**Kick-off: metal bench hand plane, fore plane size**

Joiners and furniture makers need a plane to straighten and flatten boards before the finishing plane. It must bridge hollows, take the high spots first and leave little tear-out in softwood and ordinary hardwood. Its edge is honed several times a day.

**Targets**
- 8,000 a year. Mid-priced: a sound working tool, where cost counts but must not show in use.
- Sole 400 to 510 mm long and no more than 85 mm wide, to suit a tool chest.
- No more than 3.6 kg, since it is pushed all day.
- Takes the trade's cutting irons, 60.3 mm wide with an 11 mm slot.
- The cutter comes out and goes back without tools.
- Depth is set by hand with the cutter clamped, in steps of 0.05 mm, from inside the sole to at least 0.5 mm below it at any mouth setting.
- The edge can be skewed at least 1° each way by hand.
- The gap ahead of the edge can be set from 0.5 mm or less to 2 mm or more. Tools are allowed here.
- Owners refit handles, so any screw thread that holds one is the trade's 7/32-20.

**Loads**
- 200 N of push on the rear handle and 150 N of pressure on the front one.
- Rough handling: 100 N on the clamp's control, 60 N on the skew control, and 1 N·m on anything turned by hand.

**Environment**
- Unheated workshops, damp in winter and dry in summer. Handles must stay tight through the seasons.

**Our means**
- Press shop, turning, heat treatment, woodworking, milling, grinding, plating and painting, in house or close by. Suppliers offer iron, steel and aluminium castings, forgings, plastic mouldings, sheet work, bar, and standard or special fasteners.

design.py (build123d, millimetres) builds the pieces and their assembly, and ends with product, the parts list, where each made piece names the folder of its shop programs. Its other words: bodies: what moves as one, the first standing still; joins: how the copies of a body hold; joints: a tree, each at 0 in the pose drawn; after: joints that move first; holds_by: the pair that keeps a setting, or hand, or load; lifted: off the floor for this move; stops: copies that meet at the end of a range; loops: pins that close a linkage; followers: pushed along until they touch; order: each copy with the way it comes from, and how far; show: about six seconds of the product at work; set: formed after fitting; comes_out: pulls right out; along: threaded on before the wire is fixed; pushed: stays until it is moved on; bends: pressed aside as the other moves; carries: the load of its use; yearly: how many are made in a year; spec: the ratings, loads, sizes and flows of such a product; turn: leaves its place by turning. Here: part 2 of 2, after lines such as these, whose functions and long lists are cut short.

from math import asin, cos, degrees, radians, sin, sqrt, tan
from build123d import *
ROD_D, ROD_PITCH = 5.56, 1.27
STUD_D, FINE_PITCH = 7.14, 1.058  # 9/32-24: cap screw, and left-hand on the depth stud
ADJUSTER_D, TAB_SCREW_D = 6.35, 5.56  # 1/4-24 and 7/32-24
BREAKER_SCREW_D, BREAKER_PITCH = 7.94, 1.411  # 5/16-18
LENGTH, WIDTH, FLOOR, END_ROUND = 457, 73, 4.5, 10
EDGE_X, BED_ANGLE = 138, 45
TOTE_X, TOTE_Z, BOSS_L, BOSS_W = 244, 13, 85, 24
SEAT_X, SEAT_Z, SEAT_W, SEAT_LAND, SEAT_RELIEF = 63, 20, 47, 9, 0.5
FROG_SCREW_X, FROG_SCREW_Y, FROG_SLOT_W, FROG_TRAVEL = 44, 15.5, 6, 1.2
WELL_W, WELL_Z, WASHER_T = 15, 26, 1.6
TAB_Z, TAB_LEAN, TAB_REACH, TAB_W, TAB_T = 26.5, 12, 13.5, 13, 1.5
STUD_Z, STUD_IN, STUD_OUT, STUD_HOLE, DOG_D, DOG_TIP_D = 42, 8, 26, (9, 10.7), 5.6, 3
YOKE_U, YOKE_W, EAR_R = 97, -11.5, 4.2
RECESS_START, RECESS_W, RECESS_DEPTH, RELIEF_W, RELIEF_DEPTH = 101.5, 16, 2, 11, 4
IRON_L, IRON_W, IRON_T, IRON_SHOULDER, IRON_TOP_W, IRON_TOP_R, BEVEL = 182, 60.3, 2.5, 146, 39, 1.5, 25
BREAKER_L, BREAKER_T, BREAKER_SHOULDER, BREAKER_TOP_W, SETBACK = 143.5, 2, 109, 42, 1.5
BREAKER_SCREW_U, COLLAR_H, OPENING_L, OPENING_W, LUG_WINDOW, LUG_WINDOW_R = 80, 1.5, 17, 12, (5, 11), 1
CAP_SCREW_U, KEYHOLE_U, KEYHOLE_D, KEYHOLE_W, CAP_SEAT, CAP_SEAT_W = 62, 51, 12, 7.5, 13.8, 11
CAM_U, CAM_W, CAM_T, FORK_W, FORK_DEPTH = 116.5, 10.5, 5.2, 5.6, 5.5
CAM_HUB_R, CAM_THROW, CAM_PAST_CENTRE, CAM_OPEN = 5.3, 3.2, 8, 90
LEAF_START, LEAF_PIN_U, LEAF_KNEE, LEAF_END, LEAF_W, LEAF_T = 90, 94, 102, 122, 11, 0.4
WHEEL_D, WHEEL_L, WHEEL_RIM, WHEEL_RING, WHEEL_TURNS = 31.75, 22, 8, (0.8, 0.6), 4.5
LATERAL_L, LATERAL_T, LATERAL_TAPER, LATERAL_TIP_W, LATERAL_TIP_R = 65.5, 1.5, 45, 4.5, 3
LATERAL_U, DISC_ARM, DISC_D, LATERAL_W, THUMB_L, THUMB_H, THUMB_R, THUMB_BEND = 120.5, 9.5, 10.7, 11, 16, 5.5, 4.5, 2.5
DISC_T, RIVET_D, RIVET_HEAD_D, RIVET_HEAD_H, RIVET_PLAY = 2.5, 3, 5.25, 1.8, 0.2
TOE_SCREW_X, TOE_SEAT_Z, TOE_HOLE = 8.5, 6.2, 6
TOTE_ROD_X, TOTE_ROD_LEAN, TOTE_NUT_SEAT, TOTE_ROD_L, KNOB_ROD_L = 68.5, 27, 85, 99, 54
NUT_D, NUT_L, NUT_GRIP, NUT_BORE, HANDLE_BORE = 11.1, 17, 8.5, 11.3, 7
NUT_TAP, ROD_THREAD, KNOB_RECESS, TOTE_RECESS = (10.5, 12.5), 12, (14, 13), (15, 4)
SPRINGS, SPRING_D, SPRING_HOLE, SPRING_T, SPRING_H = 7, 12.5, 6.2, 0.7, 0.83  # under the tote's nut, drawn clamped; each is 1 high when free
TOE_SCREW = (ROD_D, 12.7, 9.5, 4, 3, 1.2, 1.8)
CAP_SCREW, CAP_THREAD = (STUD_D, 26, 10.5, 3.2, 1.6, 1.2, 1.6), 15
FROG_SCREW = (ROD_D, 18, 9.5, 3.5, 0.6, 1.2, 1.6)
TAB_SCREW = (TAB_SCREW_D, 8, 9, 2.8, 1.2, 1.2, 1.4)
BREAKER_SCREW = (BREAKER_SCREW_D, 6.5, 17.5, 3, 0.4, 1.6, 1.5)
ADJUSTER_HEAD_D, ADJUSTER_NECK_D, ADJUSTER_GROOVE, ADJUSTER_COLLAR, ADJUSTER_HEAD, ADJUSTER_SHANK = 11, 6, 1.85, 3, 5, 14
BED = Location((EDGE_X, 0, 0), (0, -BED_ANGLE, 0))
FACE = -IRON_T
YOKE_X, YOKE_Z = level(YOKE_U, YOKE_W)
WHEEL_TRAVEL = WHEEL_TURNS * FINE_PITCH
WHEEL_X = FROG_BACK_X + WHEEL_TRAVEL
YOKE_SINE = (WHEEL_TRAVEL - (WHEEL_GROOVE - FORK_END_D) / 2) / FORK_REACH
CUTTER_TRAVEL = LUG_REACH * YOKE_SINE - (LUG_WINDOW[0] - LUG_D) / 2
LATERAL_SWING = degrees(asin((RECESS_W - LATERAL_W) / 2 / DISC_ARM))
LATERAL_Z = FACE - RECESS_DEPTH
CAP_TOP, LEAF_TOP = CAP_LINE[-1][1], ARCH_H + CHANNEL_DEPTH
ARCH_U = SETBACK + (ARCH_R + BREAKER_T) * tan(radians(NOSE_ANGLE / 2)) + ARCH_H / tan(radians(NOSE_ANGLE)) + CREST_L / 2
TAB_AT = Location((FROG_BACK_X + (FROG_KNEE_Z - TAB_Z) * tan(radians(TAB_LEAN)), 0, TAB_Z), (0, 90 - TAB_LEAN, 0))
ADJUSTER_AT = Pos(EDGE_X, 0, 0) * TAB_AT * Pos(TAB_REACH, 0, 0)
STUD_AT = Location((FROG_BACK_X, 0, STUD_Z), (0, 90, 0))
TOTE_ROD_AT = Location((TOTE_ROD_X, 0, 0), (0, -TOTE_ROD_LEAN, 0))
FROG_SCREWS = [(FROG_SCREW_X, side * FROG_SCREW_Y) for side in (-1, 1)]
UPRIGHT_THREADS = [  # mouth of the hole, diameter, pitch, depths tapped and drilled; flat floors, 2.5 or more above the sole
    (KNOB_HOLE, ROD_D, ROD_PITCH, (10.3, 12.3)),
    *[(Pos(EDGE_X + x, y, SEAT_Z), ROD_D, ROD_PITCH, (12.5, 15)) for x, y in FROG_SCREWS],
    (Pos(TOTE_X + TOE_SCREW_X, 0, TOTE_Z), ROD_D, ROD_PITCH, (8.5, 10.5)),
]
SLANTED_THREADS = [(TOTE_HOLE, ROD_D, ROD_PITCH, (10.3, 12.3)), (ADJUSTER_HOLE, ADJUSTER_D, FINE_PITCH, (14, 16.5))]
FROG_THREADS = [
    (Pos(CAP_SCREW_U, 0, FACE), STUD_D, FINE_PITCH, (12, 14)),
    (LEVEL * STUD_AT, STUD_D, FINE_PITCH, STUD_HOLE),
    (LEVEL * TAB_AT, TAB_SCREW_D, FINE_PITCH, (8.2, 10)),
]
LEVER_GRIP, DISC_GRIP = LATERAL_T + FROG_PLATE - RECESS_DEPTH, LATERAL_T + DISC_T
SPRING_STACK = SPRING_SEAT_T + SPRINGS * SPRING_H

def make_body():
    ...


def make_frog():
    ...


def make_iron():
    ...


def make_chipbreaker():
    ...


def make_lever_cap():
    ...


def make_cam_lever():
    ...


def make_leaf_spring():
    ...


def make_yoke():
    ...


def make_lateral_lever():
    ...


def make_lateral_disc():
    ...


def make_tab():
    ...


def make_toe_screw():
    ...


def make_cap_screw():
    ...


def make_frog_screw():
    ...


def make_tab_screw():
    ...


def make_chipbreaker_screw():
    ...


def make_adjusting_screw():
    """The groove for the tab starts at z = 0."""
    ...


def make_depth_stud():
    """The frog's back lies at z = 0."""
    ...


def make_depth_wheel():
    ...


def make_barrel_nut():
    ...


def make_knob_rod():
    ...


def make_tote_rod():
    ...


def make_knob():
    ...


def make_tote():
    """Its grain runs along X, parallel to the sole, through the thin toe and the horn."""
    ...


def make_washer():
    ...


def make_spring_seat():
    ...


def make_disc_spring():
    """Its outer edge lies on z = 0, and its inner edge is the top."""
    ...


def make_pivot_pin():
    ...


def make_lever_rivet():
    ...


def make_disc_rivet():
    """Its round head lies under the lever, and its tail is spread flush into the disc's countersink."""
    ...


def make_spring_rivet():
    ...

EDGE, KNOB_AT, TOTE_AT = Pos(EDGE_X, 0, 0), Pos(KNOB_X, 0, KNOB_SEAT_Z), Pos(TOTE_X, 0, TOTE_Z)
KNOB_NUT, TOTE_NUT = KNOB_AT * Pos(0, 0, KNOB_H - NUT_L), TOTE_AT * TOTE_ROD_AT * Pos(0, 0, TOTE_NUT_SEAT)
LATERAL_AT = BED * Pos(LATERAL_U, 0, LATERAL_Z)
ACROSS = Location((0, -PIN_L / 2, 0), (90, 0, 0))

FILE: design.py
if __name__ == "__main__":
    nut, pin, washer, frog_screw, spring = make_barrel_nut(), make_pivot_pin(), make_washer(), make_frog_screw(), make_disc_spring()
    assembly = Compound(children=[
        Location() * make_body(),  # Body-1
        KNOB_AT * make_knob(),  # Knob-1
        KNOB_NUT * Pos(0, 0, NUT_GRIP) * make_knob_rod(),  # Knob rod-1
        KNOB_NUT * Rot(0, 0, 55) * nut,  # Barrel nut-1
        TOTE_AT * make_tote(),  # Tote-1
        TOTE_NUT * Pos(0, 0, NUT_GRIP) * make_tote_rod(),  # Tote rod-1
        TOTE_NUT * Pos(0, 0, -SPRING_STACK) * make_spring_seat(),  # Spring seat-1
        *[TOTE_NUT * Location((0, 0, (k - SPRINGS + k % 2) * SPRING_H), (180 * (k % 2), 0, 0)) * spring for k in range(SPRINGS)],  # Disc spring
        TOTE_NUT * nut,  # Barrel nut-2
        TOTE_AT * Location((TOE_SCREW_X, 0, TOE_SEAT_Z), (0, 0, -30)) * make_toe_screw(),  # Toe screw-1
        BED * make_frog(),  # Frog-1
        *[EDGE * Pos(x, y, WELL_Z) * washer for x, y in FROG_SCREWS],  # Washer
        *[EDGE * Pos(x, y, WELL_Z + WASHER_T) * frog_screw for x, y in FROG_SCREWS],  # Frog screw
        EDGE * TAB_AT * make_tab(),  # Tab-1
        EDGE * TAB_AT * Pos(0, 0, TAB_T) * make_tab_screw(),  # Tab screw-1
        ADJUSTER_AT * Pos(0, 0, (TAB_T - ADJUSTER_GROOVE) / 2) * make_adjusting_screw(),  # Adjusting screw-1
        EDGE * STUD_AT * make_depth_stud(),  # Depth stud, thread lock-1
        EDGE * STUD_AT * Pos(0, 0, WHEEL_TRAVEL) * make_depth_wheel(),  # Depth wheel-1
        EDGE * Pos(YOKE_X, 0, YOKE_Z) * make_yoke(),  # Yoke-1
        BED * Pos(YOKE_U, 0, YOKE_W) * ACROSS * pin,  # Pivot pin-1
        LATERAL_AT * make_lateral_lever(),  # Lateral lever-1
        LATERAL_AT * Pos(0, 0, LATERAL_T) * make_lever_rivet(),  # Lever rivet-1
        LATERAL_AT * Pos(-DISC_ARM, 0, LATERAL_T) * make_lateral_disc(),  # Lateral disc-1
        LATERAL_AT * Location((-DISC_ARM, 0, 0), (180, 0, 0)) * make_disc_rivet(),  # Disc rivet-1
        BED * make_iron(),  # Iron-1
        BED * make_chipbreaker(),  # Chipbreaker-1
        BED * Location((BREAKER_SCREW_U, 0, FACE), (180, 0, 0)) * make_chipbreaker_screw(),  # Chipbreaker screw-1
        BED * Location((CAP_SCREW_U, 0, CAP_SEAT), (0, 0, 90)) * make_cap_screw(),  # Cap screw-1
        BED * make_lever_cap(),  # Lever cap-1
        BED * make_leaf_spring(),  # Leaf spring-1
        BED * Location((LEAF_PIN_U, 0, LEAF_TOP - LEAF_T), (180, 0, 0)) * make_spring_rivet(),  # Spring rivet-1
        BED * Pos(CAM_U, 0, CAM_W) * make_cam_lever(),  # Cam lever-1
        BED * Location((CAM_U, 0, CAM_W), (0, 180, 0)) * ACROSS * pin,  # Pivot pin-2
    ])


def on_bed(u, w):
    return list((BED * Pos(u, 0, w)).position)


def way(place, by=1):
    return list(Plane(place).z_dir * by)


def made(folder, material, finish, *threads, **more):
    return {"folder": folder, "material": material, "finish": finish, "threads": threads, **more}


def thread(d, pitch, place, length, male=False):
    """A thread that runs down from a place."""
    return {"male": male, "d": d, "pitch": pitch, "from": list(place.position), "to": list((place * Pos(0, 0, -length)).position)}


def headed(folder, finish, screw, pitch, rolled=None):
    rolled = rolled or screw[1] - pitch
    return made(folder, "cold-heading steel C10C", finish, thread(screw[0], pitch, Pos(0, 0, rolled - screw[1]), rolled, True))


def rod(folder, length):
    return made(folder, "mild steel S235", "blackened steel", *[thread(ROD_D, ROD_PITCH, Pos(0, 0, z), ROD_THREAD, True) for z in (0, ROD_THREAD - length)])


SLOPE, NORMAL = list(Plane(BED).x_dir), way(BED)
TURNED, OILED, DARK = "free-cutting steel 11SMnPb30", "#55544c steel", "#45463f steel"
CAP_SLIDE, ADJUSTER_TURN = CAP_SCREW_U - KEYHOLE_U, 360 * (FROG_TRAVEL * cos(radians(TAB_LEAN)) + (ADJUSTER_GROOVE - TAB_T) / 2) / FINE_PITCH
SLACK_TURN = 360 * (FROG_SCREW_X - FROG_SCREW[2] / 2 - IRON_T / cos(radians(BED_ANGLE)) - WELL_Z - WASHER_T - FROG_SCREW[3] + FROG_SCREW[4]) / ROD_PITCH
GRIP_TURN = 360 * ((CAP_SCREW[1] - CAP_SEAT + FACE) / FINE_PITCH + 1)
SKEW = degrees(asin((RECESS_W - LATERAL_W) / 2 / (LATERAL_U - DISC_ARM - ARCH_U)))
SLACK = {"near frog screw": -90, "far frog screw": -90}

product = {
    "name": "No. 6 cast iron bench plane",
    "yearly": 8000,
    "pieces": {
        # Sole and cheeks are bare iron outside; all the inside is black, rib and bosses too
        "Body": made("body", "cast iron", "#4a4136 steel", *[thread(d, pitch, at, depths[0]) for at, d, pitch, depths in UPRIGHT_THREADS + SLANTED_THREADS], inside="black paint"),
        "Frog": made("frog", "cast iron", "black paint", *[thread(d, pitch, at, depths[0]) for at, d, pitch, depths in FROG_THREADS]),
        "Knob": made("knob", "rosewood", "rosewood"),
        "Tote": made("tote", "rosewood", "rosewood"),
        "Knob rod": rod("knob_rod", KNOB_ROD_L),
        "Tote rod": rod("tote_rod", TOTE_ROD_L),
        "Barrel nut": made("barrel_nut", "brass C360", "brass", thread(ROD_D, ROD_PITCH, Rot(180, 0, 0), NUT_TAP[0])),
        "Spring seat": made("spring_seat", "steel DC01", "blackened steel"),
        "Toe screw": headed("toe_screw", "nickel", TOE_SCREW, ROD_PITCH),
        "Frog screw": headed("frog_screw", "blackened steel", FROG_SCREW, ROD_PITCH),
        "Tab": made("tab", "steel DC01", "blackened steel"),
        "Tab screw": headed("tab_screw", "blackened steel", TAB_SCREW, FINE_PITCH),
        "Adjusting screw": made("adjusting_screw", TURNED, "blackened steel", thread(ADJUSTER_D, FINE_PITCH, Pos(0, 0, -ADJUSTER_COLLAR - 1.5 * FINE_PITCH), ADJUSTER_SHANK - 1.5 * FINE_PITCH, True)),
        # The threads of stud, wheel and the stud's hole in the frog are left-hand, as the depth joint says
        "Depth stud, thread lock": made("depth_stud", TURNED, "blackened steel", thread(STUD_D, FINE_PITCH, Pos(0, 0, STUD_OUT), STUD_OUT + STUD_IN, True)),
        "Depth wheel": made("depth_wheel", "brass C360", "brass", thread(STUD_D, FINE_PITCH, Pos(0, 0, WHEEL_L), WHEEL_L)),
        "Yoke": made("yoke", "alloy steel 42CrMo4", "blackened steel"),
        "Lateral lever": made("lateral_lever", "steel C45", "nickel"),
        "Lateral disc": made("lateral_disc", "steel DC01", "nickel"),
        "Iron": made("iron", "tool steel O1", OILED),
        # The chipbreaker's nose is case-hardened 0.4 deep to 55 HRC; its body and thread stay soft
        "Chipbreaker": made("chipbreaker", "steel DC01", OILED, thread(BREAKER_SCREW_D, BREAKER_PITCH, Pos(BREAKER_SCREW_U, 0, BREAKER_T + COLLAR_H), BREAKER_T + COLLAR_H)),
        "Chipbreaker screw": headed("chipbreaker_screw", "blackened steel", BREAKER_SCREW, BREAKER_PITCH),
        "Cap screw": headed("cap_screw", "nickel", CAP_SCREW, FINE_PITCH, CAP_THREAD),
        "Lever cap": made("lever_cap", "cast iron", DARK),
        "Cam lever": made("cam_lever", "cast steel", DARK),
        "Leaf spring": made("leaf_spring", "spring steel", "blackened steel", flexible=True),
        "Washer": {"bought": "ISO7089 M6"},
        "Disc spring": {"bought": "disc spring 12.5 x 6.2 x 0.7, free height 1.0, DIN 2093", "material": "spring steel", "finish": "blackened steel", "grams": 0.51},
        "Pivot pin": {"bought": "slotted spring pin ISO 8752 3 x 16, heavy duty, 6.32 kN", "material": "spring steel", "finish": "blackened steel", "grams": 0.528},
        "Lever rivet": {"bought": f"RIVET {RIVET_D}x{LEVER_GRIP:g}"},
        "Disc rivet": {"bought": "solid rivet 3 x 5, round head, steel, DIN 660", "material": "mild steel", "finish": "zinc steel", "grams": 0.45, "set": True},
        "Spring rivet": {"bought": "grooved pin 3 x 5, round head, steel, ISO 8746", "material": "mild steel", "finish": "zinc steel", "grams": 0.45},
    },
    "bodies": {
        "body": ["Body-1"],
        "near frog screw": ["Frog screw-1"],
        "far frog screw": ["Frog screw-2"],
        "adjusting screw": ["Adjusting screw-1"],
        "frog": ["Frog-1", "Tab-1", "Tab screw-1", "Depth stud, thread lock-1", "Pivot pin-1", "Lever rivet-1"],
        "cap screw": ["Cap screw-1"],
        "wheel": ["Depth wheel-1"],
        "yoke": ["Yoke-1"],
        "lateral lever": ["Lateral lever-1", "Lateral disc-1", "Disc rivet-1"],  # the disc can turn on its rivet
        # With its screw slack the chipbreaker slides along the iron's slot, and is set 0.4 to 3 mm behind the edge
        "cutter": ["Iron-1", "Chipbreaker-1", "Chipbreaker screw-1"],
        "cap": ["Lever cap-1", "Leaf spring-1", "Spring rivet-1", "Pivot pin-2"],
        "cam": ["Cam lever-1"],
    },
    "joins": [
        ["Pivot pin-1", "Frog-1", "press"],
        ["Pivot pin-2", "Lever cap-1", "press"],
        ["Spring rivet-1", "Lever cap-1", "press"],
        ["Lever rivet-1", "Frog-1", "stake"],
        ["Disc rivet-1", "Lateral lever-1", "stake"],
    ],

    "joints": [
        # The frog screws are reached with cap and cutter lifted off, and then come right out
        *[{"name": name, "type": "screw", "on": "body", "moves": name, "at": [EDGE_X + x, y, WELL_Z], "axis": [0, 0, -1], "pitch": ROD_PITCH, "range": [-SLACK_TURN, 0]} for name, (x, y) in zip(SLACK, FROG_SCREWS)],
        {"name": "mouth", "type": "screw", "on": "body", "moves": "adjusting screw", "at": list(ADJUSTER_AT.position), "axis": way(ADJUSTER_AT, -1), "pitch": FINE_PITCH, "range": [-ADJUSTER_TURN, ADJUSTER_TURN], "after": SLACK},
        {"name": "frog", "type": "slide", "on": "body", "moves": "frog", "at": [EDGE_X + FROG_SCREW_X, 0, SEAT_Z], "axis": [1, 0, 0], "range": [-FROG_TRAVEL, FROG_TRAVEL], "after": SLACK, "holds_by": ["Washer-1", "Frog-1"]},
        {"name": "depth", "type": "screw", "on": "frog", "moves": "wheel", "at": [EDGE_X + WHEEL_X, 0, STUD_Z], "axis": [-1, 0, 0], "pitch": -FINE_PITCH, "range": [-360 * WHEEL_TURNS, 360 * WHEEL_TURNS], "lifted": True},
        {"name": "yoke", "type": "hinge", "on": "frog", "moves": "yoke", "at": on_bed(YOKE_U, YOKE_W), "axis": [0, 1, 0], "range": [-degrees(asin(YOKE_SINE)), degrees(asin(YOKE_SINE))]},
        {"name": "lateral", "type": "hinge", "on": "frog", "moves": "lateral lever", "at": on_bed(LATERAL_U, LATERAL_Z), "axis": NORMAL, "range": [-LATERAL_SWING, LATERAL_SWING], "holds_by": ["Lateral lever-1", "Frog-1"], "lifted": True},
        # The cutter has no pivot: it skews about the cap's nose, and lifts off once the cap is off
        {"name": "cutter", "type": "turn-slide", "on": "frog", "moves": "cutter", "at": on_bed(ARCH_U, FACE), "axis": SLOPE, "about": NORMAL, "range": {"slide": [-CUTTER_TRAVEL, CUTTER_TRAVEL], "turn": [-SKEW, SKEW]}, "holds_by": ["Leaf spring-1", "Chipbreaker-1"], "lifted": True},
        # The cap screw is set with the cam shut: to contact, and then, with the cam raised, a tenth of a turn more
        {"name": "grip", "type": "screw", "on": "frog", "moves": "cap screw", "at": on_bed(CAP_SCREW_U, FACE), "axis": way(BED, -1), "pitch": FINE_PITCH, "range": [-GRIP_TURN, 0], "after": {"cam": CAM_OPEN}, "comes_out": True},
        # The cap is held only while the cam is shut, and lifts off at the keyhole's wide end
        {"name": "cap", "type": "slide", "on": "frog", "moves": "cap", "at": on_bed(CAP_SCREW_U, CAP_SEAT), "axis": SLOPE, "range": [0, CAP_SLIDE + (KEYHOLE_D - STUD_D) / 2], "after": {"cam": CAM_OPEN}, "holds_by": ["Cap screw-1", "Lever cap-1"]},
        {"name": "cam", "type": "hinge", "on": "cap", "moves": "cam", "at": on_bed(CAM_U, CAM_W), "axis": [0, -1, 0], "range": [0, CAM_OPEN], "holds_by": ["Cam lever-1", "Leaf spring-1"]},
    ],

    "followers": [
        {"joint": "frog", "between": ["Tab-1", "Adjusting screw-1"], "pushed": True},
        {"joint": "yoke", "between": ["Yoke-1", "Depth wheel-1"], "pushed": True},
        {"joint": "cutter.slide", "between": ["Chipbreaker-1", "Yoke-1"], "pushed": True},
    ],
    "loops": [{"between": ["cutter", "lateral lever"], "type": "slot", "at": on_bed(LATERAL_U - DISC_ARM, FACE), "axis": NORMAL, "along": SLOPE}],
    "stops": [
        {"joint": "depth", "at": -360 * WHEEL_TURNS, "between": ["Depth wheel-1", "Frog-1"]},
        *[{"joint": "cutter.slide", "at": side * CUTTER_TRAVEL, "between": ["Chipbreaker screw-1", "Frog-1"]} for side in (-1, 1)],
        *[{"joint": "lateral", "at": side * LATERAL_SWING, "between": ["Lateral lever-1", "Frog-1"]} for side in (-1, 1)],
        *[{"joint": "mouth", "at": side * ADJUSTER_TURN, "between": ["Frog-1", "Frog screw-1"]} for side in (-1, 1)],
        *[{"joint": "cam", "at": at, "between": ["Cam lever-1", "Lever cap-1"]} for at in (0, CAM_OPEN)],
        {"joint": "cap", "at": 0, "between": ["Lever cap-1", "Cap screw-1"]},
    ],
    "bends": [["Leaf spring-1", "Cam lever-1"]],  # the leaf is drawn clamped, and rises with the cam
    "order": [
        {"put": ["Body-1"]},
        {"put": ["Adjusting screw-1"], "from": way(ADJUSTER_AT), "travel": 20},
        {"put": ["Knob rod-1"], "from": [0, 0, 1], "travel": 20},
        {"put": ["Knob-1"], "from": [0, 0, 1], "travel": 70},
        {"put": ["Barrel nut-1"], "from": [0, 0, 1], "travel": 20},
        {"put": ["Tote rod-1"], "from": way(TOTE_ROD_AT), "travel": 20},
        {"put": ["Tote-1"], "from": way(TOTE_ROD_AT), "travel": 110},
        {"put": ["Spring seat-1"], "from": way(TOTE_ROD_AT), "travel": 40},
        *[{"put": [f"Disc spring-{k + 1}"], "from": way(TOTE_ROD_AT), "travel": 40} for k in range(SPRINGS)],
        {"put": ["Barrel nut-2"], "from": way(TOTE_ROD_AT), "travel": 20},
        {"put": ["Toe screw-1"], "from": [0, 0, 1], "travel": 20},
        {"group": "frog", "steps": [
            {"put": ["Frog-1"]},
            {"group": "lateral", "steps": [
                {"put": ["Lateral lever-1"]},
                {"put": ["Lateral disc-1"], "from": NORMAL, "travel": 10},
                {"put": ["Disc rivet-1"], "from": way(BED, -1), "travel": 10}]},
            {"put": ["@lateral"], "from": NORMAL, "travel": 20},
            {"put": ["Lever rivet-1"], "from": NORMAL, "travel": 15},
            {"put": ["Tab-1"], "from": way(TAB_AT), "travel": 10},
            {"put": ["Tab screw-1"], "from": way(TAB_AT), "travel": 15},
            {"put": ["Yoke-1"], "from": way(BED, -1), "travel": 30},
            {"put": ["Pivot pin-1"], "from": [0, -1, 0], "travel": 40},
            {"put": ["Depth stud, thread lock-1"], "from": [1, 0, 0], "travel": 40},
            # The yoke is swung back on its pin until its fork clears the collar, and drops into the groove as the wheel runs on
            {"put": ["Depth wheel-1"], "from": [1, 0, 0], "travel": 30}]},
        {"put": ["@frog"], "from": list(-Plane(TAB_AT).x_dir), "travel": 60},
        {"put": ["Washer-1", "Washer-2"], "from": [0, 0, 1], "travel": 40},
        {"put": ["Frog screw-1", "Frog screw-2"], "from": [0, 0, 1], "travel": 50},
        {"put": ["Cap screw-1"], "from": NORMAL, "travel": 30},
        {"group": "cutter", "steps": [
            {"put": ["Iron-1"]},
            {"put": ["Chipbreaker-1"], "from": NORMAL, "travel": 10},
            {"put": ["Chipbreaker screw-1"], "from": way(BED, -1), "travel": 15}]},
        {"put": ["@cutter"], "path": [way(BED, 2.6), [0, 0, 3], way(BED, 30)]},
        {"group": "cap", "steps": [
            {"put": ["Lever cap-1"]},
            {"put": ["Cam lever-1"], "from": SLOPE, "travel": 20},
            {"put": ["Pivot pin-2"], "from": [0, -1, 0], "travel": 25},
            {"put": ["Leaf spring-1"], "from": way(BED, -1), "travel": 10},
            {"put": ["Spring rivet-1"], "from": way(BED, -1), "travel": 10}]},
        {"put": ["@cap"], "path": [list(Plane(BED).x_dir * CAP_SLIDE), way(BED, 30)]},  # it goes on with the cam raised
    ],
    "show": [
        {"move": {"cam": CAM_OPEN}, "seconds": 0.8},
        {"move": {"cam": 0}, "seconds": 0.8},
        {"move": {"depth": -1080}, "seconds": 1},
        {"move": {"depth": 720}, "seconds": 1.5},
        {"move": {"lateral": 12}, "seconds": 0.6},
        {"move": {"lateral": -12}, "seconds": 0.8},
        {"move": {"lateral": 0}, "seconds": 0.5},
    ],
    "carries": [{"on": ["Knob-1"], "newtons": 150}, {"on": ["Tote-1"], "newtons": 200, "way": [-0.8, 0, -0.6]}],
    "spec": {
        "size": [LENGTH, WIDTH, None],
        "grams": 3200,
        "loads": [
            {"on": "Tote-1", "newtons": 200, "way": [-0.8, 0, -0.6], "at": [TOTE_X + 58, 0, TOTE_Z + 62]},
            {"on": "Iron-1", "newtons": 160, "way": [1, 0, 0], "at": [EDGE_X, 0, 0]},
            {"joint": "depth", "newton_metres": 1},
            {"joint": "lateral", "newtons": 60},
            {"joint": "cam", "newtons": 100},
        ],
    },
}
